# AC servo motor for machine-tool feed axes

**Who and why**
- A supplier of machine-tool controls needs a motor to sell with its amplifiers. Machine builders will fit it to the feed axes of lathes and milling machines, by belt or direct to a ball screw.
- 20,000 a year.

**Performance**
- 20 N m continuous at standstill, 45 N m peak
- 2.5 kW at 2000 rpm, both directions
- Shaft load: 1960 N across the middle of its free length, 590 N endwise
- Absolute position, with turns counted through a power cut; the control works in 1,000,000 counts a turn

**Must fit**
- Machine: 174 mm square flange, 114.3 mm pilot 3 mm high, four M12 bolts on a 200 mm circle
- Plain shaft, 35 mm diameter, 79 mm long from the mounting face
- Amplifier: 200 to 240 V, 11.3 A rms continuous, 40 A peak; it holds the breaker, emergency stop and safe torque off
- Power plug: MIL-DTL-5015, shell 22, four contacts
- Signal plug: ten contacts. The cable has five cores: 5 V (0.3 A), 0 V, 6 V battery and one data pair

**Size and mass**
- At most 230 mm behind the mounting face
- Connectors at most 145 mm above the shaft axis, without plugs or packing
- At most 20 kg, with threads for standard eye bolts

**Environment and service**
- Air to 40 °C, coolant spray, IP65
- Class F winding (155 °C); the drive must stop before a slow overload exceeds it
- The position sensor can be changed on the machine with the rotor left in place

**Maker**
- A motor manufacturer with casting, forging, press, machining, grinding, moulding, winding, electronics and painting departments, and regular suppliers of bearings, magnets, extrusions, seals and connectors.

## Design

# From the brief to the motor

## What the ratings mean

- 2.5 kW at 2000 rpm (209 rad/s) is 12 N m. Standstill, at 20 N m, therefore sets the copper loss.
- 20 N m must come from 11.3 A rms, and 45 N m from 40 A peak, or 28.3 A rms.
- The belt pulls 39.5 mm ahead of the mounting face. With bearing centres at 19 and 141.5 mm behind it, the front bearing carries 1960 × 181 / 122.5 = 2,900 N and the rear one 940 N.
- The 174 mm flange limits the width, so torque has to come from good use of that square.

## Spending the 174 mm square

| Question | Chosen | Alternative | Why it loses |
|---|---|---|---|
| Body | Bare octagonal stator, 173 mm across flats, clamped between two brackets | Round or square casing round the stator | A 6 mm wall pushes the slot backs in by 6 mm and takes 36 % of the slot area |
| Winding | 12 coils, one on each tooth | Coils spread over many slots | With 8 poles a coil spans 45°, or 51 mm at 65 mm radius, and crosses its neighbours; a tooth coil spans a 15.5 mm tooth |
| Magnets | Flat blocks buried in the rotor | Magnets on the surface | A 0.5 mm retaining sleeve would widen the magnetic gap from 0.6 to 1.1 mm |
| Position sensor | Optical disc on its own bearings, behind a coupling | Disc on the motor shaft | One of 512 lines is 0.196 mm wide; 0.02 mm of play in a motor bearing is about 200 counts |
| Winding temperature | Read by the encoder, sent on the data pair | Separate wires to the amplifier | All five cores are taken |

## Torque within 11.3 A and 200 V

The stack is 138 sheets of 0.5 mm, 69 mm long. Each coil has 36 turns of 1.6 mm wire, and four coils in series make a phase. I estimate 63 V a phase at 1000 rpm with warm magnets. Then 3 × 63 × 11.3 / 104.7 = 20.4 N m. At 28.3 A rms I estimate 48 N m after saturation.

The price comes at full speed: 2 × 63 × √3 = 218 V between lines, above a 200 V supply. Cutting the coils to 33 turns would bring that to 200 V, but standstill torque falls to 18.7 N m. I keep 36 turns and let the amplifier advance the current at high speed.

A phase has 0.28 ohm cold and about 0.38 at 110 °C, so standstill costs 3 × 11.3² × 0.38 = 146 W.

Twelve teeth and eight poles cog every 15°. The rotor is two identical packs, the second turned over on the key. Their poles then lie 7.5° apart and the main cogging cancels.

## Carrying the belt and the thrust

- **Front bearing:** a 6208, fixed both ways. With a load rating near 30 kN, (30 / 2.9)³ is 1,100 million turns, or about 9,000 h at full pull and full speed. The 590 N thrust is a fifth of that radial load, too little to shorten it.
- **Thrust toward the rear:** it passes from a circlip through the bearing to a 4 mm retainer and four M4 screws, 148 N each, where class 8.8 bears about 5,000 N.
- **Rear bearing:** a 6205 that slides in its bore against a 100 N wave washer, so the shaft can grow with heat.
- **Shaft:** the highest nominal stress under the belt is in the 35 mm diameter at the front shoulder. 1960 N × 44.6 mm gives 21 MPa in bending; 45 N m adds 5 MPa in shear. Together they equal 23 MPa; a sharp notch may make that 90, against some 200 MPa that C45 bears in endless bending.
- **Key:** 45 N m at 22 mm radius is 2,050 N, or 12 MPa on 3.3 × 51 mm of flank.
- **Frame:** four M6 × 120 tie bolts clamp bracket, stator and bracket, with 14 mm of thread in the rear casting. The rear bearing's 940 N acts 98.5 mm behind the front joint; that adds about 2 × 92.6 / (4 × 0.086) = 540 N to the most loaded bolt, against some 9,000 N of preload in an M6 of class 8.8. Spigots in 160 mm registers centre the brackets. One spring pin at each joint sets the angle and earths the stack.

## A million counts behind a hot shaft

The disc has 512 lines, each divided into 2048: 1,048,576 counts. A Hall sensor over a magnet in the spindle's end tells which line it is, and turn counters run on the battery.

An Oldham slider joins shaft and spindle and absorbs their offset. Its lips are 0.08 mm tight on the 3 mm tongues, so there is no backlash. It is PEEK, because the shaft's end runs hot.

Three PTC beads of 140 °C, one for each phase, lie against the coils. The encoder reads the chain, and the amplifier cuts the current.

## Pieces and processes at 20,000 a year

| Pieces | Material | Process, and what it asks |
|---|---|---|
| Front and rear brackets | Aluminium A356 | Gravity die casting, for sound metal in 18 mm bolt pads and deep threads; draft, and 1.2 mm stock on turned faces; machined edges are deburred |
| Rear cover, encoder base | Aluminium A380 | Pressure die casting; thin walls, 0.6 mm stock |
| Stator and rotor sheets | Electrical steel M400-50A | Progressive stamping; 2.8 million of each a year |
| Stator end plates | Steel DC01 | Stamped, welded to the stack, then machined true to its bore |
| Bearing retainer; balance plates | S355; stainless 304 | Stamped; the balance plates are then bored |
| Shaft | Steel C45 | Turned, milled, hardened under the seal, ground on its seats |
| Coils | Enamelled copper | Needle-wound through 4 mm slot mouths |
| Coil formers; encoder cap | PPS-GF40; PBT-GF30 | Moulded; the cap needs one slide |
| Slot liners; wedges | PET laminate; PPS | Die-cut and folded hot; sawn from a T-section |
| Oldham slider | PEEK | Moulded, slots milled to fit |
| Encoder spindle; disc hub | Stainless 303; 6061-T6 | Turned; the spindle's journal is ground |
| Winding board; encoder board | FR4 of class F; FR4 | Etched and soldered |
| Gaskets | Foamed and solid nitrile | Die-cut |
| Dust cap; label and stickers | Nitrile; PET film | Moulded; die-cut |

Bearings, shaft seal, magnets, glass disc and reticle, receptacles, thermistors, pins and screws are bought.

## Keeping coolant out and leads in place

Foam gaskets under the cover and encoder cap close from 1.5 to 1 mm against hard stops. Solid nitrile lies under both receptacles, an O-ring under the encoder and a lip seal on the shaft. The encoder screws in the cover lie outside the O-ring, so their holes are blind.

Three 2.5 mm² phase leads are soldered at both ends: into the receptacle, and into a ring-shaped board that joins the coils. At 11.3 A they carry 4.5 A/mm², against 5.6 in the coils. Each has a loop, so the receptacle can be soldered above its pedestal. A 36 × 26 mm window in the rear bracket lets a finger lay the loops back. The earth lead ends on its own screw in that bracket. The signal harness has a loop and a plug.

## Building it and opening it again

1. Weld the stator stack and machine its end plates; insulate, wind, join and varnish it.
2. Put the front bearing and retainer in the front bracket, press in the finished rotor, and fit the circlip through the seal's bore.
3. Lower the stator over the rotor, add the rear bracket and tighten the tie bolts.
4. Fit the shaft seal, power receptacle and earth lead.
5. Fit the slider, plug in the thermistors and close the cover with the encoder already on it. Calibrate the Hall sensor and store the zero.

For service, four M5 screws, the signal cable's plug and the thermistors' plug release cover and encoder together.

## Verdict against the brief

- **20 N m at 11.3 A, 45 N m peak:** estimated 20.4 and 48 N m; to be tested.
- **2.5 kW at 2000 rpm:** open at 200 V, where it depends on advanced current. Whether that stays within 11.3 A must be worked out from the winding's inductance, and the buyer must confirm that the amplifier can do it; then to be tested in both directions.
- **Shaft loads:** met in shaft, retainer screws and tie bolts, by the sums above; the castings are to be load-tested. The brief sets no bearing life: the buyer must say whether 9,000 h is enough, or the front bearing must grow.
- **Position:** met for resolution, 1,048,576 counts against 1,000,000; accuracy and turn counting to be tested.
- **Flange, pilot, bolts, shaft, plugs:** met, with 174 mm square, 114.3 × 3 mm, four 13.5 mm holes on 200 mm, 35 × 79 mm, and four contacts in shell 22 and ten for signals. The encoder's draw on the 0.3 A core has still to be added up.
- **Length behind the face:** met, 205 mm against 230.
- **Connector height:** met, 108 + 0.8 + 3 + 19 = 130.8 mm against 145.
- **Mass:** estimated 17 kg against 20; to be weighed.
- **Lifting:** met, four M8 threads 18 mm deep; one DIN 580 eye bolt of that size carries 140 kg upright.
- **IP65:** to be tested.
- **Class F in 40 °C air:** winding estimated at up to 124 °C; to be tested, with the overload trip. Plain PET wedges and an ordinary FR4 winding board would stand only about 130 °C, 25 °C short of the class. The wedges are therefore of PPS and the board is of a class F glass-epoxy laminate, which both cost more.
- **Sensor change:** met with the rotor in place, but the Hall sensor must be calibrated and the zero set again.
- **20,000 a year:** not costed; the tooling is chosen for it.

Trade-offs and weak spots:

- The encoder board may reach 79 to 87 °C, up to 2 °C too hot for parts rated for 85 °C. All parts on it, the connector too, are therefore rated for 105 °C, at a higher price. The type test must measure the temperature there.
- The cover is exchanged with the encoder, because the thermistor socket is bedded in it.
- A locked rotor at peak current heats one phase faster than the beads respond. The amplifier must calculate that case; whether it does is still to be asked of the buyer.
- Rounded corners are missed on the coil former and encoder cap, which keep some sharp ones. Their moulds must round every corner that a hand or the wire touches.

Open point, which the model below doesn't show yet:

- Corners of former and cap: their radii have to be worked out, above all along the 4 mm mouths in the former's 1.8 mm guard, past which the needle draws the wire. These hold up only the order for the two moulds.

design.py (build123d, millimetres) builds the pieces and their assembly, and ends with product, the parts list, where each made piece names the folder of its shop programs. Its other words: bodies: what moves as one, the first standing still; joins: how the copies of a body hold; joints: a tree, each at 0 in the pose drawn; flexible: thin and springy; cables: drawn only; order: each copy with the way it comes from, and how far; show: about six seconds of the product at work; stands: false if it is held, hung or bolted down; mounted: what a wall, door or bench holds; part_of: the larger machine; in_place: wound, tied or threaded where it sits; yearly: how many are made in a year; spec: the ratings, loads, sizes and flows of such a product; drives: what moves each axis; tools: tool points with their payload; tolerances: datums, sizes and fits that matter, by piece. Part 1 of 3:

FILE: design.py
"""AC servo motor: 174 mm flange, 8 poles, 20 N m, 2000 rpm, with an absolute optical encoder.

Each piece is built about the motor's axis, which is its z and points to the rear; its y points to the connectors.
"""

import math
from functools import cache

from build123d import *


# Mounting face: flange 174, pilot 114.3, four M12 bolts on a 200 circle
FLANGE = 174
FLANGE_CORNER_D, FLANGE_CORNER_R = 230, 4
EAR_T = 8
PAD_T = 18
PAD_D = 28
PAD_FLARE = 10  # degrees, each flank
MOUNT_PCD = 200
MOUNT_HOLE = 13.5
MOUNT_ANGLE = 45
PILOT_D = 114.3
PILOT_H = 3
RECESS_D = 97  # between the pilot and the seal's boss
RECESS_Z = 2
AXIS_HEIGHT = FLANGE / 2

# Octagonal body
BODY = 173  # across flats at the joints; the castings' draft swells it to the flange's size
BODY_CORNER_R = 2
FRONT_L = 43
REAR_L = 46.5
BLEND = 2
PARTING_W, PARTING_H = 1, 0.25  # the die's line round the rear bracket; it is dressed off the two sides and the underside
STOCK, FINE_STOCK = 1.2, 0.6  # on the machined faces of gravity and of pressure die castings
ROOT_R = 1.5  # inside corners of the castings
DRAFT = 1.5  # degrees
LEAD_IN = 0.5  # on bores and spigots

# Inside of the brackets
WALL = 5
FRONT_FLOOR = 6
REAR_WEB_Z = 33
REAR_WEB_T = 4.5
RIB_T = 4
POST_W = 15  # a post in each corner carries a bolt or pin, and a segment of the spigot
POST_INNER_D = 156
REGISTER_D = 160
SPIGOT_D = REGISTER_D - 0.03
SPIGOT_H = 2.7
CORNER_PCD = 172
TIE_ANGLE = 22.5
COVER_ANGLE = 67.5
TIE_D, TIE_L, TIE_HOLE = 6, 120, 6.6
TIE_SEAT_D, TIE_SEAT_Z = 11, 12
TIE_THREAD = 16
PIN_D, PIN_L, PIN_DEPTH = 6, 14, 8  # at each joint one spring pin clocks the bracket and earths the stator; the spigots centre them
PIN_WALL, PIN_SLOT, PIN_TAPER = 1.2, 0.7, 1.3

# Lifting bosses, with blind threads for M8 eye bolts (DIN 580, JIS B 1168); each has a twin on the far side
LIFT_D, LIFT_THREAD, LIFT_MOUTH = 8, 18, 9
FRONT_LIFT_X, FRONT_LIFT_Z, FRONT_LIFT_R = -48.5, 20, 10.5
REAR_LIFT_X, REAR_LIFT_R = -51, 11
BACKING_R, BACKING_W, BACKING_RISE, BACKING_ANGLE = 77.2, 30, 8, 57  # a pad inside the wall keeps each thread blind

# Stator
LAMINATION_T = 0.5
LAMINATIONS = 138  # nominal: each stack is made up to its length, with a sheet more or less
STACK_L = LAMINATIONS * LAMINATION_T
END_PLATE_T = 3
STACKING_HOLE = 6.3  # for the die's pilots and the welding jig's rods
STATOR_BORE = 104
TEETH = 12
TOOTH_W = 15.5
SLOT_LIP, SLOT_BACK = 55, 75.2  # both are flat; from the axis
SLOT_MOUTH = 4
SLOT_R = 0.9
LINER_T, LINER_PLAY = 0.3, 0.02
LINER_LAP = 3  # each liner stands so far into both formers
LINER_L = STACK_L + 2 * LINER_LAP - 0.2
LINING = 0.35  # from the iron to the wire
FORMER_PLAY = 0.1  # round each liner
FORMER_WALL = 1.8  # at the stack's face
FORMER_DRAFT = 0.75
FORMER_GUARD, GUARD_D = 21, 154.6
WEDGE_W, WEDGE_T, WEDGE_L = 7, 0.6, 81

# Winding: 36 turns a coil and four coils in series give 0.28 ohm and, with warm magnets, 63 V a phase at 1000 rpm and 20 N m at 11.3 A
WIRE, ENAMEL = 1.6, 0.02  # the copper, and its coat
WIRE_PITCH = 1.7
LAYER_STRANDS = (19, 19, 19, 14)  # half turns in each layer, after the first
LAYER_RISE = 0.8  # each layer's end turns cross those below, and stand so much further out
COIL_INNER_Y = 57.6
FIRST_TOOTH = 120  # degrees

# The winding board joins the coils' tails, and the three phase leads are soldered into it
WINDING_BOARD_OD, WINDING_BOARD_ID, WINDING_BOARD_T = 153, 69, 1.6
TAIL_HOLE, TAIL_PROUD = 1.9, 1.5
POWER_LEAD_D, PHASE_HOLE, PHASE_BEND = 3, 2.4, 10  # 2.5 mm2 in FEP, 600 V, 200 C
PHASE_PADS = {"U": (10, 40), "V": (0, 45), "W": (-10, 40)}
PHASE_LOOP_X = 20  # the middle of each lead's service loop

# A chain of three PTC thermistors (DIN 44082) watches the winding, one on each phase, and the encoder reads it
THERMISTOR_D, THERMISTOR_L = 3, 10
THERMISTOR_Y = COIL_INNER_Y + 6 * WIRE_PITCH  # in the groove between two turns of the outer layer, where the wedge's stem backs it
THERMISTOR_TEETH = (9, 10, 11)  # the coils at the star point
SENSE_LEAD_D, SENSE_PITCH, SENSE_BEND = 1, 1.4, 4  # 0.14 mm2 in PTFE
WINDING_NOTCH_R = 5  # in the rim of the winding board
PIGTAIL_ANGLE = 180  # the encoder's two leads run out along this radius
PIGTAIL_PAD_R, PIGTAIL_PAD_PITCH = 26.5, 3.7  # on the encoder board
LEAD_SEAL_R, LEAD_SEAL_HOLE = 18.5, 4.5  # in the encoder base, within its O-ring
LEAD_SEAL_D, LEAD_SEAL_L, LEAD_SEAL_RIM_D, LEAD_SEAL_RIM_T = 5, 4, 6, 1
COVER_NOTCH_W, COVER_NOTCH_Z = 6, 2  # through the cover's spigot
INLINE_R, INLINE_RECESS, INLINE_PLAY = 52, 0.6, 0.4  # the mouth of the in-line socket, and its bed in the cover
INLINE_W, INLINE_L, INLINE_H, INLINE_PITCH = 7, 14, 4.6, 2.5
INLINE_PLUG_L, INLINE_NOSE = 7, 6

# Rotor
AIR_GAP = 0.6
ROTOR_D = STATOR_BORE - 2 * AIR_GAP
POLES = 8
POLE_DROP = 2.4  # the crown falls by so much between two poles
PACKS = 2  # like packs of sheets, back to back
SKEW = 180 / math.lcm(TEETH, POLES)  # from pack to pack: half a period of the cogging, which so cancels
MAGNET_W, MAGNET_T, MAGNET_L = 32, 5, 34.2
MAGNET_R = 43.5  # to its middle
MAGNET_STOP = 1  # the ledge that holds it at each end
BARRIER_TIP = (44.8, 18)  # the air at its ends leaves a bridge of 0.8 to the crown and a rib of 1 between poles
GLUE_GAP = 0.1
LIGHTENING_D, LIGHTENING_PCD = 10, 66
CORE_SEAT_D, CORE_PLAY = 44, 0.04
BALANCE_D, BALANCE_T = 98, 3  # the holes that balancing drills differ from rotor to rotor and are left off
FRONT_BALANCE_BORE, REAR_BALANCE_BORE, BALANCE_FIT = 45, 43, 0.08  # each is pressed on a short seat of its own, H7/u6, and stays tight on a hot rotor
KEY_W, KEY_H, KEY_L, KEY_SUNK, KEY_RISE = 12, 8, 63, 5, 3.3  # DIN 6885 A
KEYWAY_W = KEY_W - 0.04  # P9

# Places along the axis, from the mounting face
STACK_Z = FRONT_L + END_PLATE_T
STACK_END = STACK_Z + STACK_L
STACK_MID = STACK_Z + STACK_L / 2
REAR_Z = STACK_END + END_PLATE_T
WINDING_BOARD_Z = STACK_END + FORMER_GUARD
WINDING_BOARD_TOP = WINDING_BOARD_Z + WINDING_BOARD_T
THERMISTOR_Z = STACK_END + THERMISTOR_L / 2  # where its leads leave it

# Bearings (bore, outside, width, across the inner ring), seal and clips
FRONT_BEARING = (40, 80, 18, 52.6)  # 6208
REAR_BEARING = (25, 52, 15, 33.6)  # 6205
SPINDLE_BEARING = (8, 16, 5, 10.6)  # 688
FRONT_BEARING_Z = 10
FRONT_BEARING_END = FRONT_BEARING_Z + FRONT_BEARING[2]
FRONT_HUB_END = FRONT_BEARING_END - 0.15  # the retainer bears on the outer ring first
SEAT_FIT = 0.01  # H7
FRONT_HUB_D = 90
REAR_BEARING_Z = 16  # in the rear bracket
REAR_HUB_D = 61
REAR_HUB_HOLE = 40
REAR_WAVE = (43.5, 51.6, 0.6, 2.4)  # bore, outside, thickness, height; 4.8 high when free, it presses with 100 N
SPINDLE_WAVE = (12.8, 15.6, 0.2, 0.9)  # 1.9 high when free, it presses with 20 N
INNER_SPACER = (8.05, 10.4, 5)  # between the spindle's bearings: bore, outside, length
OUTER_SPACER = (13, 15.9, INNER_SPACER[2] - SPINDLE_WAVE[3])
SEAL_OD, SEAL_W = 62, 7  # DIN 3760 AS; the circlip and its pliers pass its bore
SEAL_BOSS_D = 72
SEAL_ROOM = 0.8  # from the seal's back to the shoulder of the shaft, which turns
SHAFT_CLIP = (37.5, 1.75, 1.85, 4.4, 6, 2.5)  # DIN 471: groove, thickness, slot, back, lug, plier hole
RETAINER_OD, RETAINER_ID, RETAINER_T = 102, 70, 4
RETAINER_PCD, RETAINER_ANGLE = 89, 45
RETAINER_SCREW, RETAINER_SCREW_L, RETAINER_HOLE, RETAINER_THREAD = 4, 12, 4.5, 10

# Shaft
SHAFT_D = 35
SHAFT_L = 79
SHAFT_CHAMFER = 1
CENTRE_D = 6  # 60 degree centre hole
JOURNAL_FIT = 0.01  # k5
COLLAR_D = 49
REAR_SHOULDER_D = 32
STUB_D = 20  # also the encoder spindle's head

# Limits of the fits: least and most, from the nominal diameter
SHAFT_LIMITS, PILOT_LIMITS = (0, 0.01), (-0.025, 0)
FRONT_JOURNAL_LIMITS, REAR_JOURNAL_LIMITS = (0.002, 0.013), (0.002, 0.011)  # k5
SEAT_LIMITS = (0, 0.03)  # H7
BALANCE_LIMITS = (0.07, 0.086)  # u6

# Power receptacle: MIL-DTL-5015, shell 22, four size 8 pins
PEDESTAL = 43.5
PEDESTAL_R = 4
PEDESTAL_TOP = 108
PEDESTAL_Z, PEDESTAL_FRONT, PEDESTAL_BACK = 26.5, 3, 45.5  # the receptacle's middle, and both ends of the foot
LIP_Z, LIP_T, LIP_SLOPE = 49, 4, 6  # the top juts out over the cover
PEDESTAL_HOLE = 32.5
POWER_FLANGE, POWER_FLANGE_T, POWER_HOLES = 41.3, 3, 31.75
POWER_SHELL_D, POWER_SHELL_L = 34.9, 19  # over its thread, 1 3/8-18 UNEF
POWER_BARREL_D, POWER_BARREL_L = 31.7, 9
POWER_PINS, POWER_CUP_L = 10.6, 6
POWER_CONTACTS = {"A": (1, 1), "B": (1, -1), "C": (-1, -1), "D": (-1, 1)}  # insert 22-22, clockwise from the key as seen from outside; D is the earth contact
POWER_SCREW, POWER_SCREW_L, POWER_THREAD = 3, 10, 8
PAN_HEAD_H = 2.4
TUBE_OD, TUBE_ID, TUBE_L = 41.5, 34.85, 42  # as it sits: its bore of 34.5 has given on the thread's crests
WINDOW_W, WINDOW_H, WINDOW_Y = 30, 26, 61  # for the earth lead, the thermistors' leads and plug, and a finger that guides the phase leads
EARTH_AT, EARTH_BOSS_D, EARTH_Z = (0, 42), 10, 40
EARTH_SCREW, EARTH_SCREW_L, LUG_T = 4, 8, 1.6
LOCK_WASHER = (4.6, 7.6, 0.9)  # DIN 127 B, pressed flat

# Gaskets
GASKET_T, GASKET_GAP = 1, 0.8  # solid rubber under the receptacles, squeezed by a fifth
FOAM_T, FOAM_GAP = 1.5, 1  # closed-cell rubber under cover and cap, squeezed by a third, down to hard stops
COVER_SPACER = (5.3, 8, FOAM_GAP)  # the cover's stops, captive in its gasket
CAP_FOOT_D = 6  # the cap's stops, under its screw bosses

# Rear cover
COVER_Z = REAR_Z + REAR_L + FOAM_GAP
COVER_H = 8.5
COVER_PAD_D, COVER_PAD_H = 108, 0.5  # the encoder's seat
COVER_WALL = 3.5
COVER_CEILING = COVER_H - COVER_PAD_H - COVER_WALL
COVER_EDGE_R = 2
COVER_REGISTER_D, COVER_SPIGOT_L = 58, 5
COVER_SCREW, COVER_SCREW_L, COVER_HOLE, COVER_THREAD = 5, 16, 5.5, 14
COVER_SEAT_D, COVER_SEAT_Z = 10, 3

# Encoder base
ENCODER_Z = COVER_Z + COVER_H
CROSS_L, CROSS_W, CROSS_R = 90, 58, 4.5
BASE_T = 5
BASE_POCKET_Z = 1  # the floor of the pocket between hub and pilot
ENCODER_PILOT_D, ENCODER_PILOT_L = 50, 7
MOUNT_SCREW_AT = (24, 40)  # and three more, a quarter turn apart
TOWER_AT = (-22, 37)
ENCODER_SCREW, ENCODER_SCREW_L, ENCODER_HOLE = 4, 10, 4.5
ENCODER_THREAD, ENCODER_DRILLED = 6.1, 7.2  # blind in the cover, as they lie outside the O-ring
O_RING_ID, O_RING_CORD = 56, 2
O_GROOVE_W, O_GROOVE_DEPTH = 2.65, 1.55
SPINDLE_HUB_D = 23
SPINDLE_BEARING_Z = -ENCODER_PILOT_L
SPINDLE_SPACER_Z = SPINDLE_BEARING_Z + SPINDLE_BEARING[2]
SPINDLE_BEARING_END = SPINDLE_SPACER_Z + INNER_SPACER[2] + SPINDLE_BEARING[2]
SPINDLE_LIP_D, SPINDLE_LIP_T = 14, 1.3
DISC_OD, DISC_ID, DISC_T, DISC_Z = 40, 12, 1, 12.8
DISC_PLAY = 0.2  # lets the disc be centred on its track, under a microscope, before its adhesive is cured by light
DISC_HUB_D, DISC_HUB_T, DISC_HUB_FIT = 19, 2, 0.025
SPINDLE_TOP = DISC_Z + DISC_T + 1
SENSOR_MAGNET_D, SENSOR_MAGNET_L = 6, 2.5  # in the spindle's end
TRACK_R, TURN_TRACK_R = 16, 12  # of the 512 lines, and of the half-dark track that counts turns
RETICLE_W, RETICLE_L, RETICLE_T, RETICLE_FOOT = 22, 9.6, 0.5, 1.4
BOARD_D, BOARD_T, BOARD_Z, BOARD_FLAT_Y = 61, 1.6, 17.7, 24
BOARD_PCD, BOARD_ANGLES, BOARD_HOLE = 51, (30, 150, 270), 2.7
BOARD_POST_D = 6.5
BOARD_SCREW, BOARD_SCREW_L, BOARD_THREAD = 2.5, 6, 6
SOCKET_AT = (0, 9)  # five ways, 2 mm pitch
SOCKET_W, SOCKET_D, SOCKET_H = 11.9, 7.6, 4.8
PLUG_W, PLUG_L, PLUG_H = 11.8, 6.8, 4.5

# Oldham coupling
SLIDER_D, SLIDER_L, SLIDER_WEB = 24, 13, 2
SLIDER_DEPTH = (SLIDER_L - SLIDER_WEB) / 2
CUP_D, CUP_LEAD_IN = STUB_D + 0.6, 0.8  # a rim on each face centres the slider on the ends of the tongue
TONGUE_W, TONGUE_L = 3, 4
SLOT_W = TONGUE_W - 0.08  # springy lips hug both tongues, hot or cold, so that there is no backlash
LIP_PAIR_L, LIP_PAIR_W, LIP_PAIR_X = 4.4, 6.2, 6.1
MOUTH_W, MOUTH_L = 1, 1.7  # the lead-in of each lip
SLIDER_Z = 151
SLIDER_FLOAT = 0.5  # along the axis, at each tongue

# Encoder cap
CAP_Z = ENCODER_Z + BASE_T + FOAM_GAP
CAP_H = 25
CAP_FLATS = 73
CAP_CORNER_R, CAP_EDGE_R = 4, 1
CAP_WALL = 2.2
CAP_FLANGE_T, CAP_BRIM = 2.5, 3
CAP_DRAFT = 1
TOWER_D, TOWER_H = 6.6, 12.5
GUSSET_T, GUSSET_TOP, GUSSET_KNEE = 1.6, 23, 12
TAPPING_D, TAPPING_L, TAPPING_PILOT, TAPPING_HOLE = 2.9, 13, 2.3, 3.2
TIP_ROOM = 0.8  # ahead of a tapping screw
CAP_SCREW_SEAT_D, CAP_SCREW_SEAT_Z = 6.5, 2.7  # from below
SEAT_Y, SEAT_W = 38, 37.5
SIGNAL_W, SIGNAL_H, SIGNAL_T = 34, 22, 2.5
SIGNAL_Z = CAP_H - SIGNAL_H / 2
SIGNAL_HOLES = (27, 15)
SIGNAL_SHELL_D, SIGNAL_SHELL_L = 13.5, 9.5
SIGNAL_BARREL_D, SIGNAL_BARREL_L, SIGNAL_WINDOW = 12, 6, 13
SIGNAL_SCREW_DEPTH = TAPPING_L - SIGNAL_T - GASKET_GAP + TIP_ROOM
DUST_CAP_D, DUST_CAP_RIM_D, DUST_CAP_H, DUST_CAP_TOP = 16.5, 18, 11, 1.5

# The label, and the stickers that are taped on for shipping, all without their print
LABEL, LABEL_Z = 50, 89.5
SHEET_W, SHEET_H, SHEET_T = 54, 60, 0.2
FILM_T = 0.1
LARGE_STICKER, SMALL_STICKER = 40, 15  # sides of the triangles
TAPE_W, TAPE_H = 20, 30

THREAD_PITCH = {2.5: 0.45, 3: 0.5, 4: 0.7, 5: 0.8, 6: 1, 8: 1.25}
TAP_DRILL = {2.5: 2.05, 3: 2.5, 4: 3.3, 5: 4.2, 6: 5, 8: 6.8}


def tan(degrees):
    return math.tan(math.radians(degrees))


def polar(radius, degrees):
    return radius * math.cos(math.radians(degrees)), radius * math.sin(math.radians(degrees))


def circle_of(pcd, count, start=0):
    """The points of a hole circle."""
    return [polar(pcd / 2, start + 360 * k / count) for k in range(count)]


def pinwheel(point):
    """A point and its three copies, a quarter turn apart."""
    x, y = point
    return [(x, y), (-y, x), (-x, -y), (y, -x)]


def corners(width, height):
    return [(i * width / 2, j * height / 2) for i in (-1, 1) for j in (-1, 1)]


def on_face(points, z, outward=1):
    """Places for holes in a face across the axis."""
    return [Plane((x, y, z), z_dir=(0, 0, outward)).location for x, y in points]


def side_plane(y):
    """A face that looks toward the connectors: its x is the piece's x, its y the piece's -z."""
    return Plane((0, y, 0), x_dir=(1, 0, 0), z_dir=(0, 1, 0))


def octagon(flats, radius=BODY_CORNER_R):
    with BuildSketch() as outline:
        RegularPolygon(flats / 2, 8, major_radius=False, rotation=22.5)
        fillet(outline.vertices(), radius)
    return outline.sketch


def half_section(points):
    """A closed outline of (radius, z), to revolve about the axis."""
    with BuildSketch(Plane.XZ) as section:
        with BuildLine():
            Polyline(*points, close=True)
        make_face()
    return section.sketch


def beyond(contour, z):
    """What a lathe takes away between a contour and the plane at z."""
    return half_section([*contour, (contour[-1][0], z), (contour[0][0], z)])


def within(contour):
    """What lies between a contour and the axis."""
    return half_section([(0, contour[0][1]), *contour, (0, contour[-1][1])])


def drill_depth(thread, depth):
    return depth + 2 * THREAD_PITCH[thread]


def tapped_hole(thread, depth):
    Hole(thread / 2, depth)
    Hole(TAP_DRILL[thread] / 2, drill_depth(thread, depth))


def lifting_hole():
    CounterSinkHole(LIFT_D / 2, LIFT_MOUTH / 2, LIFT_THREAD, 90)
    Hole(TAP_DRILL[LIFT_D] / 2, drill_depth(LIFT_D, LIFT_THREAD))


def hollow(edges, part):
    """Those edges that lie in an inside corner."""
    def is_hollow(edge):
        one, other = (face.normal_at(edge @ 0.5) for face in part.faces() if any(edge.is_same(e) for e in face.edges()))
        return one.dot(other) < 0.95 and part.is_inside(edge @ 0.5 + (one - other).normalized() * 0.05)
    return [edge for edge in edges if not edge.is_closed and is_hollow(edge)]


MOUNT_POINTS = circle_of(MOUNT_PCD, 4, MOUNT_ANGLE)
TIE_POINTS = circle_of(CORNER_PCD, 4, TIE_ANGLE)
STACKING_POINTS = circle_of(CORNER_PCD, 2, COVER_ANGLE)
PIN_AT = STACKING_POINTS[0]
COVER_POINTS = circle_of(CORNER_PCD, 4, COVER_ANGLE)
RETAINER_POINTS = circle_of(RETAINER_PCD, 4, RETAINER_ANGLE)
BOARD_POINTS = [polar(BOARD_PCD / 2, angle) for angle in BOARD_ANGLES]
LEAD_SEAL_AT = polar(LEAD_SEAL_R, PIGTAIL_ANGLE)
POWER_POINTS = corners(POWER_HOLES, POWER_HOLES)
SIGNAL_POINTS = corners(*SIGNAL_HOLES)
FRONT_LIFTS = [Plane((s * FRONT_LIFT_X, s * FLANGE / 2, FRONT_LIFT_Z), z_dir=(0, s, 0)) for s in (1, -1)]
REAR_LIFTS = [Plane((s * REAR_LIFT_X, -s * FLANGE / 2, REAR_L / 2), z_dir=(0, -s, 0)) for s in (1, -1)]
PEDESTAL_FACE = Plane((0, PEDESTAL_TOP, PEDESTAL_Z), x_dir=(1, 0, 0), z_dir=(0, 1, 0))
SIGNAL_FACE = Plane((0, SEAT_Y, SIGNAL_Z), x_dir=(1, 0, 0), z_dir=(0, 1, 0))


# ---------------------------------------------------------------- Brackets and cover

FRONT_DRAFT = math.degrees(math.atan((FLANGE - BODY) / 2 / FRONT_L))
REAR_DRAFT = math.degrees(math.atan((FLANGE - BODY) / REAR_L))
OVERSIZE = 0.75 * FLANGE  # a radius that clears every casting
PILOT_R, SEAL_R = (PILOT_D - 0.01) / 2, SEAL_OD / 2
FRONT_SEAT_R, REAR_SEAT_R = (FRONT_BEARING[1] + SEAT_FIT) / 2, (REAR_BEARING[1] + SEAT_FIT) / 2
SEAL_END = SEAL_W - PILOT_H + 0.3
WAVE_END = REAR_BEARING_Z + REAR_BEARING[2] + REAR_WAVE[3]
REAR_WEB_END = REAR_WEB_Z + REAR_WEB_T
COVER_RING_END = REAR_L - 0.5

# Turned contours, as (radius, z), in the order in which the tool runs along them
PILOT_CONTOUR = [(SEAL_R - 2, -PILOT_H), (PILOT_R - LEAD_IN, -PILOT_H), (PILOT_R, LEAD_IN - PILOT_H), (PILOT_R, 0), (FLANGE_CORNER_D / 2 + 1, 0)]
SEAL_BORE = [(SEAL_R + 0.35, -PILOT_H), (SEAL_R, 1 - PILOT_H), (SEAL_R, SEAL_END), (SEAL_R - 2, SEAL_END)]
FRONT_BEARING_BORE = [(FRONT_SEAT_R + LEAD_IN, FRONT_HUB_END), (FRONT_SEAT_R, FRONT_HUB_END - LEAD_IN), (FRONT_SEAT_R, FRONT_BEARING_Z), (FRONT_SEAT_R - 6, FRONT_BEARING_Z)]
REAR_BEARING_BORE = [(REAR_SEAT_R + LEAD_IN, REAR_BEARING_Z - 1), (REAR_SEAT_R, REAR_BEARING_Z - 1 + LEAD_IN), (REAR_SEAT_R, WAVE_END), (REAR_HUB_HOLE / 2 - 1, WAVE_END)]
COVER_REGISTER_BORE = [(COVER_REGISTER_D / 2 + LEAD_IN, COVER_RING_END), (COVER_REGISTER_D / 2, COVER_RING_END - LEAD_IN), (COVER_REGISTER_D / 2, REAR_WEB_END + 2)]
COVER_SPIGOT_R = COVER_REGISTER_D / 2 - 0.015
COVER_SPIGOT_CONTOUR = [(ENCODER_PILOT_D / 2 - 2, -COVER_SPIGOT_L), (COVER_SPIGOT_R - LEAD_IN, -COVER_SPIGOT_L), (COVER_SPIGOT_R, LEAD_IN - COVER_SPIGOT_L), (COVER_SPIGOT_R, 0), (BODY * 0.55, 0)]
COVER_BORE = [(ENCODER_PILOT_D / 2 + LEAD_IN, COVER_H), (ENCODER_PILOT_D / 2, COVER_H - LEAD_IN), (ENCODER_PILOT_D / 2, -COVER_SPIGOT_L - 1)]


def spigot_contour(face, way):
    """The joint face of a bracket and the spigot that enters the stator's end plate."""
    tip, r = face + way * SPIGOT_H, SPIGOT_D / 2
    return [(POST_INNER_D / 2 - 2, tip), (r - LEAD_IN, tip), (r, tip - way * LEAD_IN), (r, face), (BODY * 0.55, face)]


def room_outline():
    """The inside of a bracket: an even wall, with a post in each corner."""
    with BuildSketch() as room:
        RegularPolygon(BODY / 2 - WALL, 8, major_radius=False, rotation=22.5)
        with PolarLocations(CORNER_PCD / 2, 8, TIE_ANGLE):
            Rectangle(2 * POST_W, POST_W, mode=Mode.SUBTRACT)
        Circle(POST_INNER_D / 2)
        fillet(room.vertices(), 2.4)
    return room.sketch


def cone(d, z_from, z_to, degrees=DRAFT):
    """The half section of a cored hole or a boss that is d across where it starts, and narrows."""
    return within([(d / 2, z_from), (d / 2 - abs(z_to - z_from) * tan(degrees), z_to)])


def pins(points, d, z_from, z_to, degrees=DRAFT):
    """Drafted bosses, or the cores of holes."""
    with BuildPart() as one:
        revolve(cone(d, z_from, z_to, degrees))
    return [Pos(*point) * one.part for point in points]


def ribs(angles, r_from, r_to, z_from, z_to, thickness=RIB_T, degrees=DRAFT):
    with BuildPart() as web:
        with BuildSketch(Plane.XY.offset(z_from)):
            with Locations(*[Rot(0, 0, angle) * Pos((r_from + r_to) / 2, 0) for angle in angles]):
                Rectangle(r_to - r_from, thickness)
        extrude(amount=z_to - z_from, taper=degrees)
    return web.part


def backing_pads(angle, z_from, z_to):
    return ribs([angle, angle + 180], BACKING_R, FLANGE / 2 + WALL, z_from, z_to, BACKING_W)


def rooted(features, z, way, radius=ROOT_R):
    """Hubs and ribs on a piece of the floor at z from which they rise (way +1) or hang (-1), with fillets at their roots."""
    with BuildPart() as floor:
        add(features)
        with BuildSketch(Plane.XY.offset(z)):
            Circle(OVERSIZE)
        extrude(amount=-way)
        roots = floor.edges().filter_by_position(Axis.Z, z - 0.01, z + 0.01).filter_by(Plane.XY)
        fillet([edge for edge in roots if (edge @ 0).length < OVERSIZE - 1], radius)
    return floor.part


def cored_room(z_from, z_to, degrees, radius=ROOT_R):
    mouth = Plane((0, 0, z_from), x_dir=(1, 0, 0), z_dir=(0, 0, z_to - z_from))
    with BuildPart() as room:
        with BuildSketch(mouth):
            add(room_outline())
        extrude(amount=abs(z_to - z_from))
        draft(room.faces().sort_by(Axis.Z)[1:-1], mouth, degrees)
        fillet(room.faces().sort_by(Axis(mouth.origin, mouth.z_dir))[-1].edges(), radius)
    return room.part


def bolt_pad():
    """The raised seat of a mounting bolt, on the x axis; its flanks flare into the body."""
    x, y = polar(PAD_D / 2, 90 - PAD_FLARE)
    root_y = y + PAD_D * tan(PAD_FLARE)
    with BuildSketch() as pad:
        with BuildLine(Pos(MOUNT_PCD / 2, 0)):
            ThreePointArc((x, -y), (PAD_D / 2, 0), (x, y))
            Polyline((x, y), (x - PAD_D, root_y), (x - PAD_D, -root_y), (x, -y))
        make_face()
    return pad.sketch


def front_slopes():
    """The four slanted sides of the front bracket, drawn on to their points."""
    with BuildPart() as slopes:
        with BuildSketch(Plane.XY.offset(-STOCK)):
            Rectangle(FLANGE, FLANGE, rotation=45)
        extrude(amount=FRONT_L + 2 * STOCK, taper=FRONT_DRAFT)
    return slopes.part


def front_ears():
    with BuildPart() as ears:
        add(front_slopes())
        with BuildSketch(Plane.XY.offset(-STOCK)):
            Rectangle(2 * OVERSIZE, 2 * OVERSIZE)
        extrude(amount=EAR_T + STOCK)
        with BuildSketch(Plane.XY.offset(EAR_T)):
            with PolarLocations(0, 4, MOUNT_ANGLE):
                add(bolt_pad())
        extrude(amount=PAD_T - EAR_T, taper=DRAFT)
        fillet(hollow(ears.edges(), ears.part), BLEND)
        rims = ears.edges().filter_by_position(Axis.Z, PAD_T - 0.01, PAD_T + 0.01).filter_by(GeomType.CIRCLE)
        fillet([edge for edge in rims if edge.length > PAD_D], BLEND / 2)
    return ears.part


def front_lifting_boss():
    outer, top = FRONT_LIFT_X - FRONT_LIFT_R, FRONT_LIFT_Z + FRONT_LIFT_R
    with BuildPart() as boss:
        add(front_slopes())
        with BuildSketch(Plane.XZ) as plan:
            Polygon((outer - top * tan(DRAFT), -STOCK), (0, -STOCK), (0, top), (outer, top), align=None)
            fillet(plan.vertices().group_by(Axis.Y)[-1].sort_by(Axis.X)[0], FRONT_LIFT_R)
        extrude(amount=-OVERSIZE)
        split(bisect_by=Plane.YZ.offset(outer / 3), keep=Keep.BOTTOM)
        fillet(hollow(boss.edges(), boss.part), BLEND)
    return boss.part


def front_hub():
    """The bearing's hub, the retainer's four screw bosses and the ribs that stand on the floor."""
    top = FRONT_HUB_END + STOCK
    with BuildPart() as hub:
        with BuildSketch(Plane.XY.offset(FRONT_FLOOR)) as plan:
            Circle(FRONT_HUB_D / 2 + STOCK)
            with Locations(*RETAINER_POINTS):
                Circle(RETAINER_HOLE + 1)
            fillet(plan.vertices(), BLEND)
        extrude(amount=top - FRONT_FLOOR, taper=DRAFT)
        add(ribs([TIE_ANGLE + 45 * k for k in range(8)], FRONT_SEAT_R, CORNER_PCD / 2, FRONT_FLOOR, FRONT_HUB_END - 6))
    return hub.part


@cache
def front_casting():
    """As it leaves the die, which parts at the mounting face."""
    face, spigot_end = -PILOT_H - STOCK, FRONT_L + SPIGOT_H + STOCK
    with BuildPart() as room:
        add(cored_room(spigot_end, FRONT_FLOOR, 1.2))
        add(rooted(front_hub(), FRONT_FLOOR, 1), mode=Mode.SUBTRACT)
        add(backing_pads(-BACKING_ANGLE, FRONT_FLOOR - 1, FRONT_LIFT_Z + BACKING_RISE), mode=Mode.SUBTRACT)
        revolve(cone(RECESS_D + 2 * WALL, FRONT_FLOOR, RECESS_Z + WALL + 0.5, 45), mode=Mode.SUBTRACT)
    with BuildPart() as casting:
        add(front_ears())
        with PolarLocations(0, 2):
            add(front_lifting_boss())
        with BuildSketch(Plane.XY.offset(-STOCK)) as flange:
            Rectangle(FLANGE, FLANGE)
            Circle(FLANGE_CORNER_D / 2, mode=Mode.INTERSECT)
            fillet(flange.vertices(), FLANGE_CORNER_R)
        extrude(amount=FRONT_L + 2 * STOCK, taper=FRONT_DRAFT, mode=Mode.INTERSECT)
        fillet([e for e in casting.edges() if (e @ 0).Z + (e @ 1).Z > FRONT_L and abs((e @ 0).Z - (e @ 1).Z) > EAR_T], BODY_CORNER_R)
        revolve(cone(REGISTER_D + 2 * STOCK, FRONT_L, spigot_end))
        revolve(cone(PILOT_D + 2 * STOCK, 0, face))
        add(room.part, mode=Mode.SUBTRACT)
        # The recess round the seal, the cores of both bores, and those of the bolt holes
        revolve(half_section([(SEAL_BOSS_D / 2 - 0.5, face), (RECESS_D / 2 + 0.5, face), (RECESS_D / 2, RECESS_Z), (SEAL_BOSS_D / 2, RECESS_Z)]), mode=Mode.SUBTRACT)
        revolve(cone(SEAL_OD - 2 * STOCK, face, SEAL_END - STOCK, 2.5), mode=Mode.SUBTRACT)
        revolve(cone(SEAL_OD - 4, 0, FRONT_BEARING_Z, 2.5), mode=Mode.SUBTRACT)
        revolve(cone(2 * FRONT_SEAT_R - 2 * STOCK, FRONT_HUB_END + STOCK, FRONT_BEARING_Z + STOCK), mode=Mode.SUBTRACT)
        revolve(cone(2 * FRONT_SEAT_R - 10, FRONT_BEARING_Z + STOCK, RECESS_Z + WALL, 5), mode=Mode.SUBTRACT)
        add(pins(MOUNT_POINTS, MOUNT_HOLE - 2, PAD_T, -STOCK), mode=Mode.SUBTRACT)
        add(pins(TIE_POINTS, TIE_SEAT_D - 2, -STOCK, TIE_SEAT_Z - STOCK, 3), mode=Mode.SUBTRACT)
    return casting.part


def make_front_bracket():
    with BuildPart() as bracket:
        add(front_casting())
        revolve(beyond(PILOT_CONTOUR, -10), mode=Mode.SUBTRACT)
        revolve(within(SEAL_BORE), mode=Mode.SUBTRACT)
        revolve(beyond(spigot_contour(FRONT_L, 1), FRONT_L + 10), mode=Mode.SUBTRACT)
        revolve(within(FRONT_BEARING_BORE), mode=Mode.SUBTRACT)
        revolve(cone(RETAINER_OD, FRONT_HUB_END, FRONT_L), mode=Mode.SUBTRACT)
        with Locations(*on_face(MOUNT_POINTS, 0, -1)):
            Hole(MOUNT_HOLE / 2, PAD_T + BLEND)
        with Locations(*on_face(TIE_POINTS, 0, -1)):
            CounterBoreHole(TIE_HOLE / 2, TIE_SEAT_D / 2, TIE_SEAT_Z, FRONT_L)
        with Locations(*on_face(RETAINER_POINTS, FRONT_HUB_END)):
            tapped_hole(RETAINER_SCREW, RETAINER_THREAD)
        with Locations(*on_face([PIN_AT], FRONT_L)):
            Hole(PIN_D / 2, PIN_DEPTH)
        with Locations(*FRONT_LIFTS):
            lifting_hole()
    return bracket.part


def rear_prism(turn):
    """Four of the rear bracket's sides, drafted both ways from its parting line."""
    with BuildPart() as prism:
        with BuildSketch(Plane.XY.offset(REAR_L / 2)):
            Rectangle(FLANGE, FLANGE, rotation=turn)
        extrude(amount=REAR_L / 2 + STOCK, taper=REAR_DRAFT, both=True)
    return prism.part


def rear_lifting_boss():
    with BuildPart() as boss:
        add(rear_prism(45))
        with BuildSketch(Plane.XZ):
            with Locations((0, REAR_L / 2)):
                SlotCenterToCenter(-2 * REAR_LIFT_X, 2 * REAR_LIFT_R)
        extrude(amount=OVERSIZE)
        split(bisect_by=Plane.YZ.offset(REAR_LIFT_X / 3), keep=Keep.BOTTOM)
        fillet(hollow(boss.edges(), boss.part), BLEND)
    return boss.part


def parting_line():
    """The fine ridge that the die's halves leave round the rear bracket."""
    with BuildPart() as ridge:
        with BuildSketch(Plane.XY.offset(REAR_L / 2)):
            add(octagon(FLANGE + 2 * PARTING_H, BODY_CORNER_R + PARTING_H))
        extrude(amount=PARTING_W, taper=math.degrees(math.atan(2 * PARTING_H / PARTING_W)), both=True)
        with Locations((0, 1, REAR_L / 2)):
            Box(FLANGE - 2, FLANGE, REAR_L, mode=Mode.INTERSECT)
    return ridge.part


def pedestal_plan(y, back):
    """A section of the pedestal; its sides are drafted both ways from the parting line."""
    side = [(PEDESTAL / 2 + (REAR_L / 2 - abs(z - REAR_L / 2)) * tan(REAR_DRAFT), -z) for z in (PEDESTAL_FRONT, REAR_L / 2, back)]
    with BuildSketch(side_plane(y)) as plan:
        Polygon(*side[::-1], *[(-x, v) for x, v in side], align=None)
        fillet([v for v in plan.vertices() if abs(v.Y + REAR_L / 2) > 1], PEDESTAL_R)
    return plan.sketch


def pedestal():
    foot, lip = pedestal_plan(PEDESTAL_TOP - LIP_T - LIP_SLOPE, PEDESTAL_BACK), pedestal_plan(PEDESTAL_TOP - LIP_T, LIP_Z)
    with BuildPart() as block:
        loft([foot, lip], ruled=True)
        extrude(lip, amount=LIP_T + STOCK)
        extrude(foot, amount=BODY / 2 - WALL - PEDESTAL_TOP + LIP_T + LIP_SLOPE)
    return block.part


def pedestal_core():
    """The way of the leads up to the power receptacle, formed by a slide."""
    with BuildPart() as core:
        with BuildSketch(PEDESTAL_FACE.offset(STOCK)):
            Circle(PEDESTAL_HOLE / 2 + STOCK / 2)
        extrude(amount=WINDOW_Y - PEDESTAL_TOP, taper=1)
    return core.part


@cache
def rear_casting():
    """As it leaves the die, which parts round its middle."""
    spigot_end, hub_end = -SPIGOT_H - STOCK, REAR_BEARING_Z - 1 - STOCK
    with BuildPart() as hub:
        revolve(cone(REAR_HUB_D + 2, REAR_WEB_Z, hub_end))
    with BuildPart() as back:
        revolve(cone(COVER_REGISTER_D + 2 * RIB_T, REAR_WEB_END, COVER_RING_END + STOCK, 2))
        add(ribs([TIE_ANGLE + 45 * k for k in range(8)], COVER_REGISTER_D / 2, CORNER_PCD / 2, REAR_WEB_END, REAR_L - 3))
        add(pins([EARTH_AT], EARTH_BOSS_D, REAR_WEB_END, EARTH_Z + STOCK, 3))
    with BuildPart() as rooms:
        add(cored_room(spigot_end, REAR_WEB_Z, 1.2))
        add(cored_room(REAR_L + STOCK, REAR_WEB_END, 2.5))
        add(rooted(hub.part, REAR_WEB_Z, -1), mode=Mode.SUBTRACT)
        add(rooted(back.part, REAR_WEB_END, 1), mode=Mode.SUBTRACT)
        add(backing_pads(BACKING_ANGLE, REAR_WEB_Z + 1, REAR_L / 2 - BACKING_RISE), mode=Mode.SUBTRACT)
        with BuildSketch(Plane.XY.offset(REAR_WEB_END)):
            with Locations((0, WINDOW_Y + 3)):
                RectangleRounded(WINDOW_W + 6, WINDOW_H, 4)
        extrude(amount=-REAR_WEB_T, taper=3)
    with BuildPart() as casting:
        with PolarLocations(0, 2):
            add(rear_lifting_boss())
        add(rear_prism(45))
        add(rear_prism(0), mode=Mode.INTERSECT)
        fillet([e for e in casting.edges() if abs((e @ 0).Z - (e @ 1).Z) > REAR_L / 2], BODY_CORNER_R)
        add(pedestal())
        fillet(hollow([e for e in casting.edges() if abs((e @ 0.5).X) < PEDESTAL * 0.6 and (e @ 0.5).Y < FLANGE / 2 + 1], casting.part), BLEND * 0.6)
        add(parting_line())
        revolve(cone(REGISTER_D + 2 * STOCK, 0, spigot_end))
        add(rooms.part, mode=Mode.SUBTRACT)
        add(pedestal_core(), mode=Mode.SUBTRACT)
        # The cores of the bearing's bore and of the cover's register
        revolve(cone(2 * REAR_SEAT_R - 2 * STOCK, hub_end, WAVE_END - STOCK), mode=Mode.SUBTRACT)
        revolve(cone(REAR_HUB_HOLE, REAR_WEB_END + 1, REAR_L / 2, 2.5), mode=Mode.SUBTRACT)
        revolve(cone(COVER_REGISTER_D - 2 * STOCK, COVER_RING_END + STOCK, REAR_WEB_END + 1, 2.5), mode=Mode.SUBTRACT)
    return casting.part


def make_rear_bracket():
    with BuildPart() as bracket:
        add(rear_casting())
        revolve(beyond(spigot_contour(0, -1), -10), mode=Mode.SUBTRACT)
        revolve(within(REAR_BEARING_BORE), mode=Mode.SUBTRACT)
        revolve(cone(REAR_HUB_D + 4, REAR_BEARING_Z - 1, 0), mode=Mode.SUBTRACT)
        with BuildSketch(Plane.XY.offset(REAR_L)):
            add(octagon(FLANGE + 2 * WALL))
        extrude(amount=2 * STOCK, mode=Mode.SUBTRACT)
        revolve(within(COVER_REGISTER_BORE), mode=Mode.SUBTRACT)
        revolve(cone(COVER_REGISTER_D + 3 * RIB_T, COVER_RING_END, REAR_L), mode=Mode.SUBTRACT)
        add(pins([EARTH_AT], EARTH_BOSS_D + 1, EARTH_Z, REAR_L), mode=Mode.SUBTRACT)
        split(bisect_by=PEDESTAL_FACE, keep=Keep.BOTTOM)
        with Locations(*on_face(TIE_POINTS, 0, -1)):
            tapped_hole(TIE_D, TIE_THREAD)
        with Locations(*on_face([PIN_AT], 0, -1)):
            Hole(PIN_D / 2, PIN_DEPTH)
        with Locations(*on_face(COVER_POINTS, REAR_L)):
            tapped_hole(COVER_SCREW, COVER_THREAD)
        with Locations(*on_face([EARTH_AT], EARTH_Z)):
            Hole(EARTH_SCREW / 2, EARTH_Z - REAR_WEB_Z)
        with Locations(*[PEDESTAL_FACE.location * Pos(*point) for point in POWER_POINTS]):
            tapped_hole(POWER_SCREW, POWER_THREAD)
        with Locations(*REAR_LIFTS):
            lifting_hole()
    return bracket.part


def cover_notch():
    """The way of the encoder's two leads through the cover's spigot."""
    with BuildPart() as notch:
        add(ribs([PIGTAIL_ANGLE], ENCODER_PILOT_D / 2 - RIB_T, COVER_REGISTER_D / 2 + RIB_T, -COVER_SPIGOT_L - FINE_STOCK, COVER_NOTCH_Z, COVER_NOTCH_W, 5))
        fillet(notch.faces().sort_by(Axis.Z)[-1].edges(), ROOT_R)
    return notch.part


@cache
def cover_casting():
    """As it leaves the die, which parts at the rim."""
    top, ceiling, spigot_end = COVER_H - COVER_PAD_H, COVER_CEILING, -COVER_SPIGOT_L - FINE_STOCK
    screw_angle = math.degrees(math.atan2(*MOUNT_SCREW_AT[::-1]))
    with BuildPart() as inside:  # hub, ribs and the bosses of the encoder's screws
        revolve(cone(COVER_REGISTER_D + 3 * FINE_STOCK, ceiling, spigot_end, 2))
        add(ribs([angle + 90 * k for angle in (TIE_ANGLE, screw_angle) for k in range(4)], ENCODER_PILOT_D / 2, CORNER_PCD / 2 + WALL, ceiling, 0.5, 3))
        add(pins(pinwheel(MOUNT_SCREW_AT), 2.2 * ENCODER_SCREW, ceiling, -FINE_STOCK, 3))
    with BuildPart() as room:
        add(cored_room(-FINE_STOCK, ceiling, 3, 0.8))
        add(rooted(inside.part, ceiling, -1, 0.8), mode=Mode.SUBTRACT)
    with BuildPart() as casting:
        with BuildSketch(Plane.XY.offset(-FINE_STOCK)):
            add(octagon(BODY, BODY_CORNER_R + 0.5))
        extrude(amount=top + FINE_STOCK, taper=2)
        fillet(casting.faces().sort_by(Axis.Z)[-1].edges(), COVER_EDGE_R)
        revolve(cone(COVER_PAD_D, top, COVER_H + FINE_STOCK, 30))
        add(room.part, mode=Mode.SUBTRACT)
        revolve(cone(COVER_REGISTER_D + 3 * FINE_STOCK, ceiling, spigot_end, 2))
        revolve(cone(ENCODER_PILOT_D - FINE_STOCK, COVER_H + FINE_STOCK, spigot_end), mode=Mode.SUBTRACT)
        add(pins(COVER_POINTS, COVER_SEAT_D + 0.5, top, COVER_SEAT_Z, 3), mode=Mode.SUBTRACT)
        # The notch for the encoder's leads, and the bed of their socket
        add(cover_notch(), mode=Mode.SUBTRACT)
        with BuildSketch(Plane.XY.offset(ceiling)):
            with PolarLocations(INLINE_R - INLINE_L / 2, 1, PIGTAIL_ANGLE):
                RectangleRounded(INLINE_L + 2 * INLINE_PLAY, INLINE_W + 2 * INLINE_PLAY, 0.8)
        extrude(amount=INLINE_RECESS, taper=10, mode=Mode.SUBTRACT)
    return casting.part


def make_rear_cover():
    with BuildPart() as cover:
        add(cover_casting())
        revolve(beyond(COVER_SPIGOT_CONTOUR, -10), mode=Mode.SUBTRACT)
        split(bisect_by=Plane.XY.offset(COVER_H), keep=Keep.BOTTOM)
        revolve(within(COVER_BORE), mode=Mode.SUBTRACT)
        with Locations(*on_face(COVER_POINTS, COVER_H)):
            Hole(COVER_HOLE / 2, COVER_H)
        with Locations(*on_face(pinwheel(MOUNT_SCREW_AT), COVER_H)):
            Hole(ENCODER_SCREW / 2, ENCODER_THREAD)
            Hole(TAP_DRILL[ENCODER_SCREW] / 2, ENCODER_DRILLED)
    return cover.part

def make_cover_gasket():
    with BuildPart() as gasket:
        with BuildSketch():
            add(octagon(BODY))
            add(room_outline(), mode=Mode.SUBTRACT)
            with Locations(*COVER_POINTS):
                Circle(COVER_SPACER[1] / 2, mode=Mode.SUBTRACT)
        extrude(amount=FOAM_T)
    return gasket.part


def make_power_gasket():
    with BuildPart() as gasket:
        with BuildSketch():
            RectangleRounded(POWER_FLANGE, POWER_FLANGE, PEDESTAL_R)
            Circle(PEDESTAL_HOLE / 2, mode=Mode.SUBTRACT)
            with Locations(*POWER_POINTS):
                Circle(POWER_SCREW / 2 + 0.2, mode=Mode.SUBTRACT)
        extrude(amount=GASKET_T)
    return gasket.part


def make_bearing_retainer():
    with BuildPart() as retainer:
        with BuildSketch():
            Circle(RETAINER_OD / 2)
            Circle(RETAINER_ID / 2, mode=Mode.SUBTRACT)
            with Locations(*RETAINER_POINTS):
                Circle(RETAINER_HOLE / 2, mode=Mode.SUBTRACT)
        extrude(amount=RETAINER_T)
    return retainer.part


# ---------------------------------------------------------------- Stator

SLOT_ANGLES = [FIRST_TOOTH + (k + 0.5) * 360 / TEETH for k in range(TEETH)]
TOOTH_ANGLES = [FIRST_TOOTH + k * 360 / TEETH for k in range(TEETH)]
WINDING_NOTCH_ANGLE = SLOT_ANGLES[THERMISTOR_TEETH[-1]]
WINDING_NOTCH_AT = polar(WINDING_BOARD_OD / 2, WINDING_NOTCH_ANGLE)


def slot_flank(inset=0):
    """The two corners at one side of a winding slot, which lies on the x axis between teeth with parallel flanks."""
    half_tooth = (TOOTH_W / 2 + inset) / math.cos(math.pi / TEETH)
    return [(x, x * tan(180 / TEETH) - half_tooth) for x in (SLOT_LIP + inset, SLOT_BACK - inset)]


@cache
def slot_outline(inset=0):
    with BuildSketch() as slot:
        Polygon(*[(x, -y) for x, y in slot_flank(inset)], *slot_flank(inset)[::-1], align=None)
        fillet(slot.vertices(), SLOT_R - inset)
    return slot.sketch


def slot_mouth():
    with BuildSketch() as mouth:
        with Locations((SLOT_LIP, 0)):
            Rectangle(2 * SLOT_MOUTH, SLOT_MOUTH)
    return mouth.sketch


def stack_outline():
    with BuildSketch() as outline:
        add(octagon(BODY))
        with Locations(*TIE_POINTS):
            Circle(TIE_HOLE / 2, mode=Mode.SUBTRACT)
    return outline.sketch


def make_stator_lamination():
    with BuildPart() as lamination:
        with BuildSketch():
            add(stack_outline())
            Circle(STATOR_BORE / 2, mode=Mode.SUBTRACT)
            with Locations(*STACKING_POINTS):
                Circle(STACKING_HOLE / 2, mode=Mode.SUBTRACT)
            with PolarLocations(0, TEETH, SLOT_ANGLES[0]):
                add(slot_outline(), mode=Mode.SUBTRACT)
                add(slot_mouth(), mode=Mode.SUBTRACT)
        extrude(amount=LAMINATION_T)
    return lamination.part


def make_stator_end_plate():
    """Its face, its register and the pin's hole are cut on the welded stack, true to the bore."""
    with BuildPart() as plate:
        extrude(stack_outline(), amount=END_PLATE_T)
        with Locations((0, 0, END_PLATE_T)):
            CounterSinkHole(REGISTER_D / 2, REGISTER_D / 2 + LEAD_IN, counter_sink_angle=90)
        with Locations((*PIN_AT, END_PLATE_T)):
            Hole(PIN_D / 2)
    return plate.part


def make_slot_liner():
    """One folded strip, open only at the slot's mouth."""
    with BuildPart() as liner:
        with BuildSketch():
            add(slot_outline(LINER_PLAY))
            add(slot_outline(LINER_PLAY + LINER_T), mode=Mode.SUBTRACT)
            add(slot_mouth(), mode=Mode.SUBTRACT)
        extrude(amount=LINER_L / 2, both=True)
    return liner.part


def make_slot_wedge():
    """Its head shuts the slot's mouth, and its stem parts the two phases that share the slot."""
    with BuildPart() as wedge:
        with BuildSketch():
            with Locations((SLOT_LIP + LINER_PLAY + LINER_T, 0)):
                Rectangle(WEDGE_T, WEDGE_W, align=(Align.MIN, Align.CENTER))
                Rectangle(SLOT_BACK - SLOT_LIP - 2 * LINING, WEDGE_T, align=(Align.MIN, Align.CENTER))
        extrude(amount=WEDGE_L / 2, both=True)
    return wedge.part


NOSE_R = TOOTH_W / 2 - FORMER_PLAY
NOSE_Z = LINER_LAP + LINING + FORMER_PLAY  # of its centre: the first layer lies on its crown


def tooth_noses(radius, r_from, r_to):
    """An arch over the end of each tooth."""
    with BuildPart() as nose:
        with BuildSketch(Plane.YZ.offset(r_from)):
            with Locations((0, NOSE_Z)):
                Circle(radius)
            Rectangle(2 * radius, NOSE_Z, align=(Align.CENTER, Align.MIN))
            Rectangle(2 * radius, radius, align=(Align.CENTER, Align.MAX), mode=Mode.SUBTRACT)
        extrude(amount=r_to - r_from)
    return [Rot(0, 0, angle) * nose.part for angle in TOOTH_ANGLES]


def ring(r_from, r_to, height, degrees=0):
    lean = height * tan(degrees)
    return half_section([(r_from, 0), (r_to, 0), (r_to - lean, height), (r_from + lean, height)])


def former_hollows():
    """The room under each nose, and the sockets of the liners' ends."""
    with BuildPart() as hollows:
        add(tooth_noses(NOSE_R - FORMER_WALL, STATOR_BORE / 2, GUARD_D / 2))
        revolve(ring(SLOT_LIP + LINING, GUARD_D / 2 - FORMER_WALL - LINING, NOSE_Z + NOSE_R, 2), mode=Mode.INTERSECT)
        with BuildSketch():
            with PolarLocations(0, TEETH, SLOT_ANGLES[0]):
                add(slot_outline(-FORMER_PLAY))
        extrude(amount=LINER_LAP)
    return hollows.part


@cache
def make_coil_former():
    """Caps the ends of teeth and liners, and carries the end turns between two guard rings."""
    inner, outer = SLOT_LIP - FORMER_PLAY - FORMER_WALL, GUARD_D / 2
    with BuildPart() as needle_way:
        extrude(slot_mouth(), amount=FORMER_GUARD, taper=-FORMER_DRAFT)
    with BuildPart() as former:
        add(tooth_noses(NOSE_R, STATOR_BORE / 2, outer))
        revolve(ring(inner + FORMER_WALL / 2, outer - FORMER_WALL / 2, FORMER_GUARD), mode=Mode.INTERSECT)
        revolve(ring(inner, inner + FORMER_WALL, FORMER_GUARD, FORMER_DRAFT))
        revolve(ring(outer - FORMER_WALL, outer, FORMER_GUARD, FORMER_DRAFT))
        add(former_hollows(), mode=Mode.SUBTRACT)
        with PolarLocations(0, TEETH, SLOT_ANGLES[0]):
            add(needle_way.part, mode=Mode.SUBTRACT)
    return former.part


def coil_corners():
    """Both ends of each straight length of the wire, in the order of winding; the tooth is on the y axis."""
    first, tail = TOOTH_W / 2 + LINING + WIRE / 2, WINDING_BOARD_TOP + TAIL_PROUD - STACK_MID
    strands, side, y = [(first, COIL_INNER_Y - WIRE_PITCH, 0)], 1, COIL_INNER_Y
    for layer, count in enumerate(LAYER_STRANDS):
        step = WIRE_PITCH / 2 * (-1 if layer % 2 else 1)
        for k in range(count):
            side = -side
            strands.append((side * (first + layer * WIRE_PITCH), y + k * step, layer))
        y = strands[-1][1]
    rises = [(one[2] + other[2]) / 2 * LAYER_RISE for one, other in zip(strands, strands[1:])]
    levels = [tail, *((-1) ** k * (STACK_L / 2 + LINER_LAP + rise) for k, rise in enumerate(rises, 1)), tail]
    return [((x, y, start), (x, y, end)) for (x, y, _), start, end in zip(strands, levels, levels[1:])]


def make_coil():
    straights = coil_corners()
    with BuildPart() as coil:
        with BuildLine() as wire:
            Line(*straights[0])
            for (_, last), (start, end) in zip(straights, straights[1:]):
                TangentArc(last, start, tangent=(0, 0, last[2]))
                Line(start, end)
        with BuildSketch(Plane(straights[0][0])):
            Circle(WIRE / 2 + ENAMEL)
        sweep(path=wire.wire())
    return coil.part


def coil_tails(tooth):
    """Where the first and the last end of a tooth's coil meet the winding board."""
    straights = coil_corners()
    return [tuple(Vector(end).rotate(Axis.Z, TOOTH_ANGLES[tooth] - 90))[:2] for end in (straights[0][0], straights[-1][1])]


def thermistor_point():
    """Where a thermistor touches two turns of a coil's outer layer; the tooth is on the y axis."""
    flank = min(start[0] for start, _ in coil_corners())
    return flank - math.sqrt(((THERMISTOR_D + WIRE) / 2 + ENAMEL) ** 2 - (WIRE_PITCH / 2) ** 2), THERMISTOR_Y


def make_winding_board():
    with BuildPart() as board:
        with BuildSketch():
            Circle(WINDING_BOARD_OD / 2)
            Circle(WINDING_BOARD_ID / 2, mode=Mode.SUBTRACT)
            with Locations(*[tail for tooth in range(TEETH) for tail in coil_tails(tooth)]):
                Circle(TAIL_HOLE / 2, mode=Mode.SUBTRACT)
            with Locations(*PHASE_PADS.values()):
                Circle(PHASE_HOLE / 2, mode=Mode.SUBTRACT)
            with Locations(WINDING_NOTCH_AT):
                Circle(WINDING_NOTCH_R, mode=Mode.SUBTRACT)
        extrude(amount=WINDING_BOARD_T)
    return board.part


# ---------------------------------------------------------------- Rotor

POLE_ANGLES = [SKEW / 2 + 360 * k / POLES for k in range(POLES)]  # off the keyway, so that a pack which is turned over lies skewed
PACK_SHEETS = LAMINATIONS // PACKS
PACK_L = STACK_L / PACKS
SHAFT_CLIP_Z = FRONT_BEARING_Z - SHAFT_CLIP[1]
JOURNAL_Z = SEAL_END + SEAL_ROOM
CORE_SEAT_END = STACK_END + BALANCE_T + 2
REAR_JOURNAL_Z = REAR_Z + REAR_BEARING_Z
REAR_JOURNAL_END = REAR_JOURNAL_Z + REAR_BEARING[2] + 1
SHAFT_END = SLIDER_Z - SLIDER_FLOAT + TONGUE_L
SHAFT_R, FRONT_JOURNAL_R, REAR_JOURNAL_R = (SHAFT_D + 0.005) / 2, (FRONT_BEARING[0] + JOURNAL_FIT) / 2, (REAR_BEARING[0] + JOURNAL_FIT) / 2
FRONT_BALANCE_R, REAR_BALANCE_R = (FRONT_BALANCE_BORE + BALANCE_FIT) / 2, (REAR_BALANCE_BORE + BALANCE_FIT) / 2
SHAFT_FRONT = [
    (SHAFT_R - SHAFT_CHAMFER, -SHAFT_L), (SHAFT_R, SHAFT_CHAMFER - SHAFT_L), (SHAFT_R, JOURNAL_Z),
    (FRONT_JOURNAL_R - LEAD_IN, JOURNAL_Z), (FRONT_JOURNAL_R, JOURNAL_Z + LEAD_IN), (FRONT_JOURNAL_R, FRONT_BEARING_END),
    (COLLAR_D / 2, FRONT_BEARING_END), (COLLAR_D / 2, FRONT_L)]
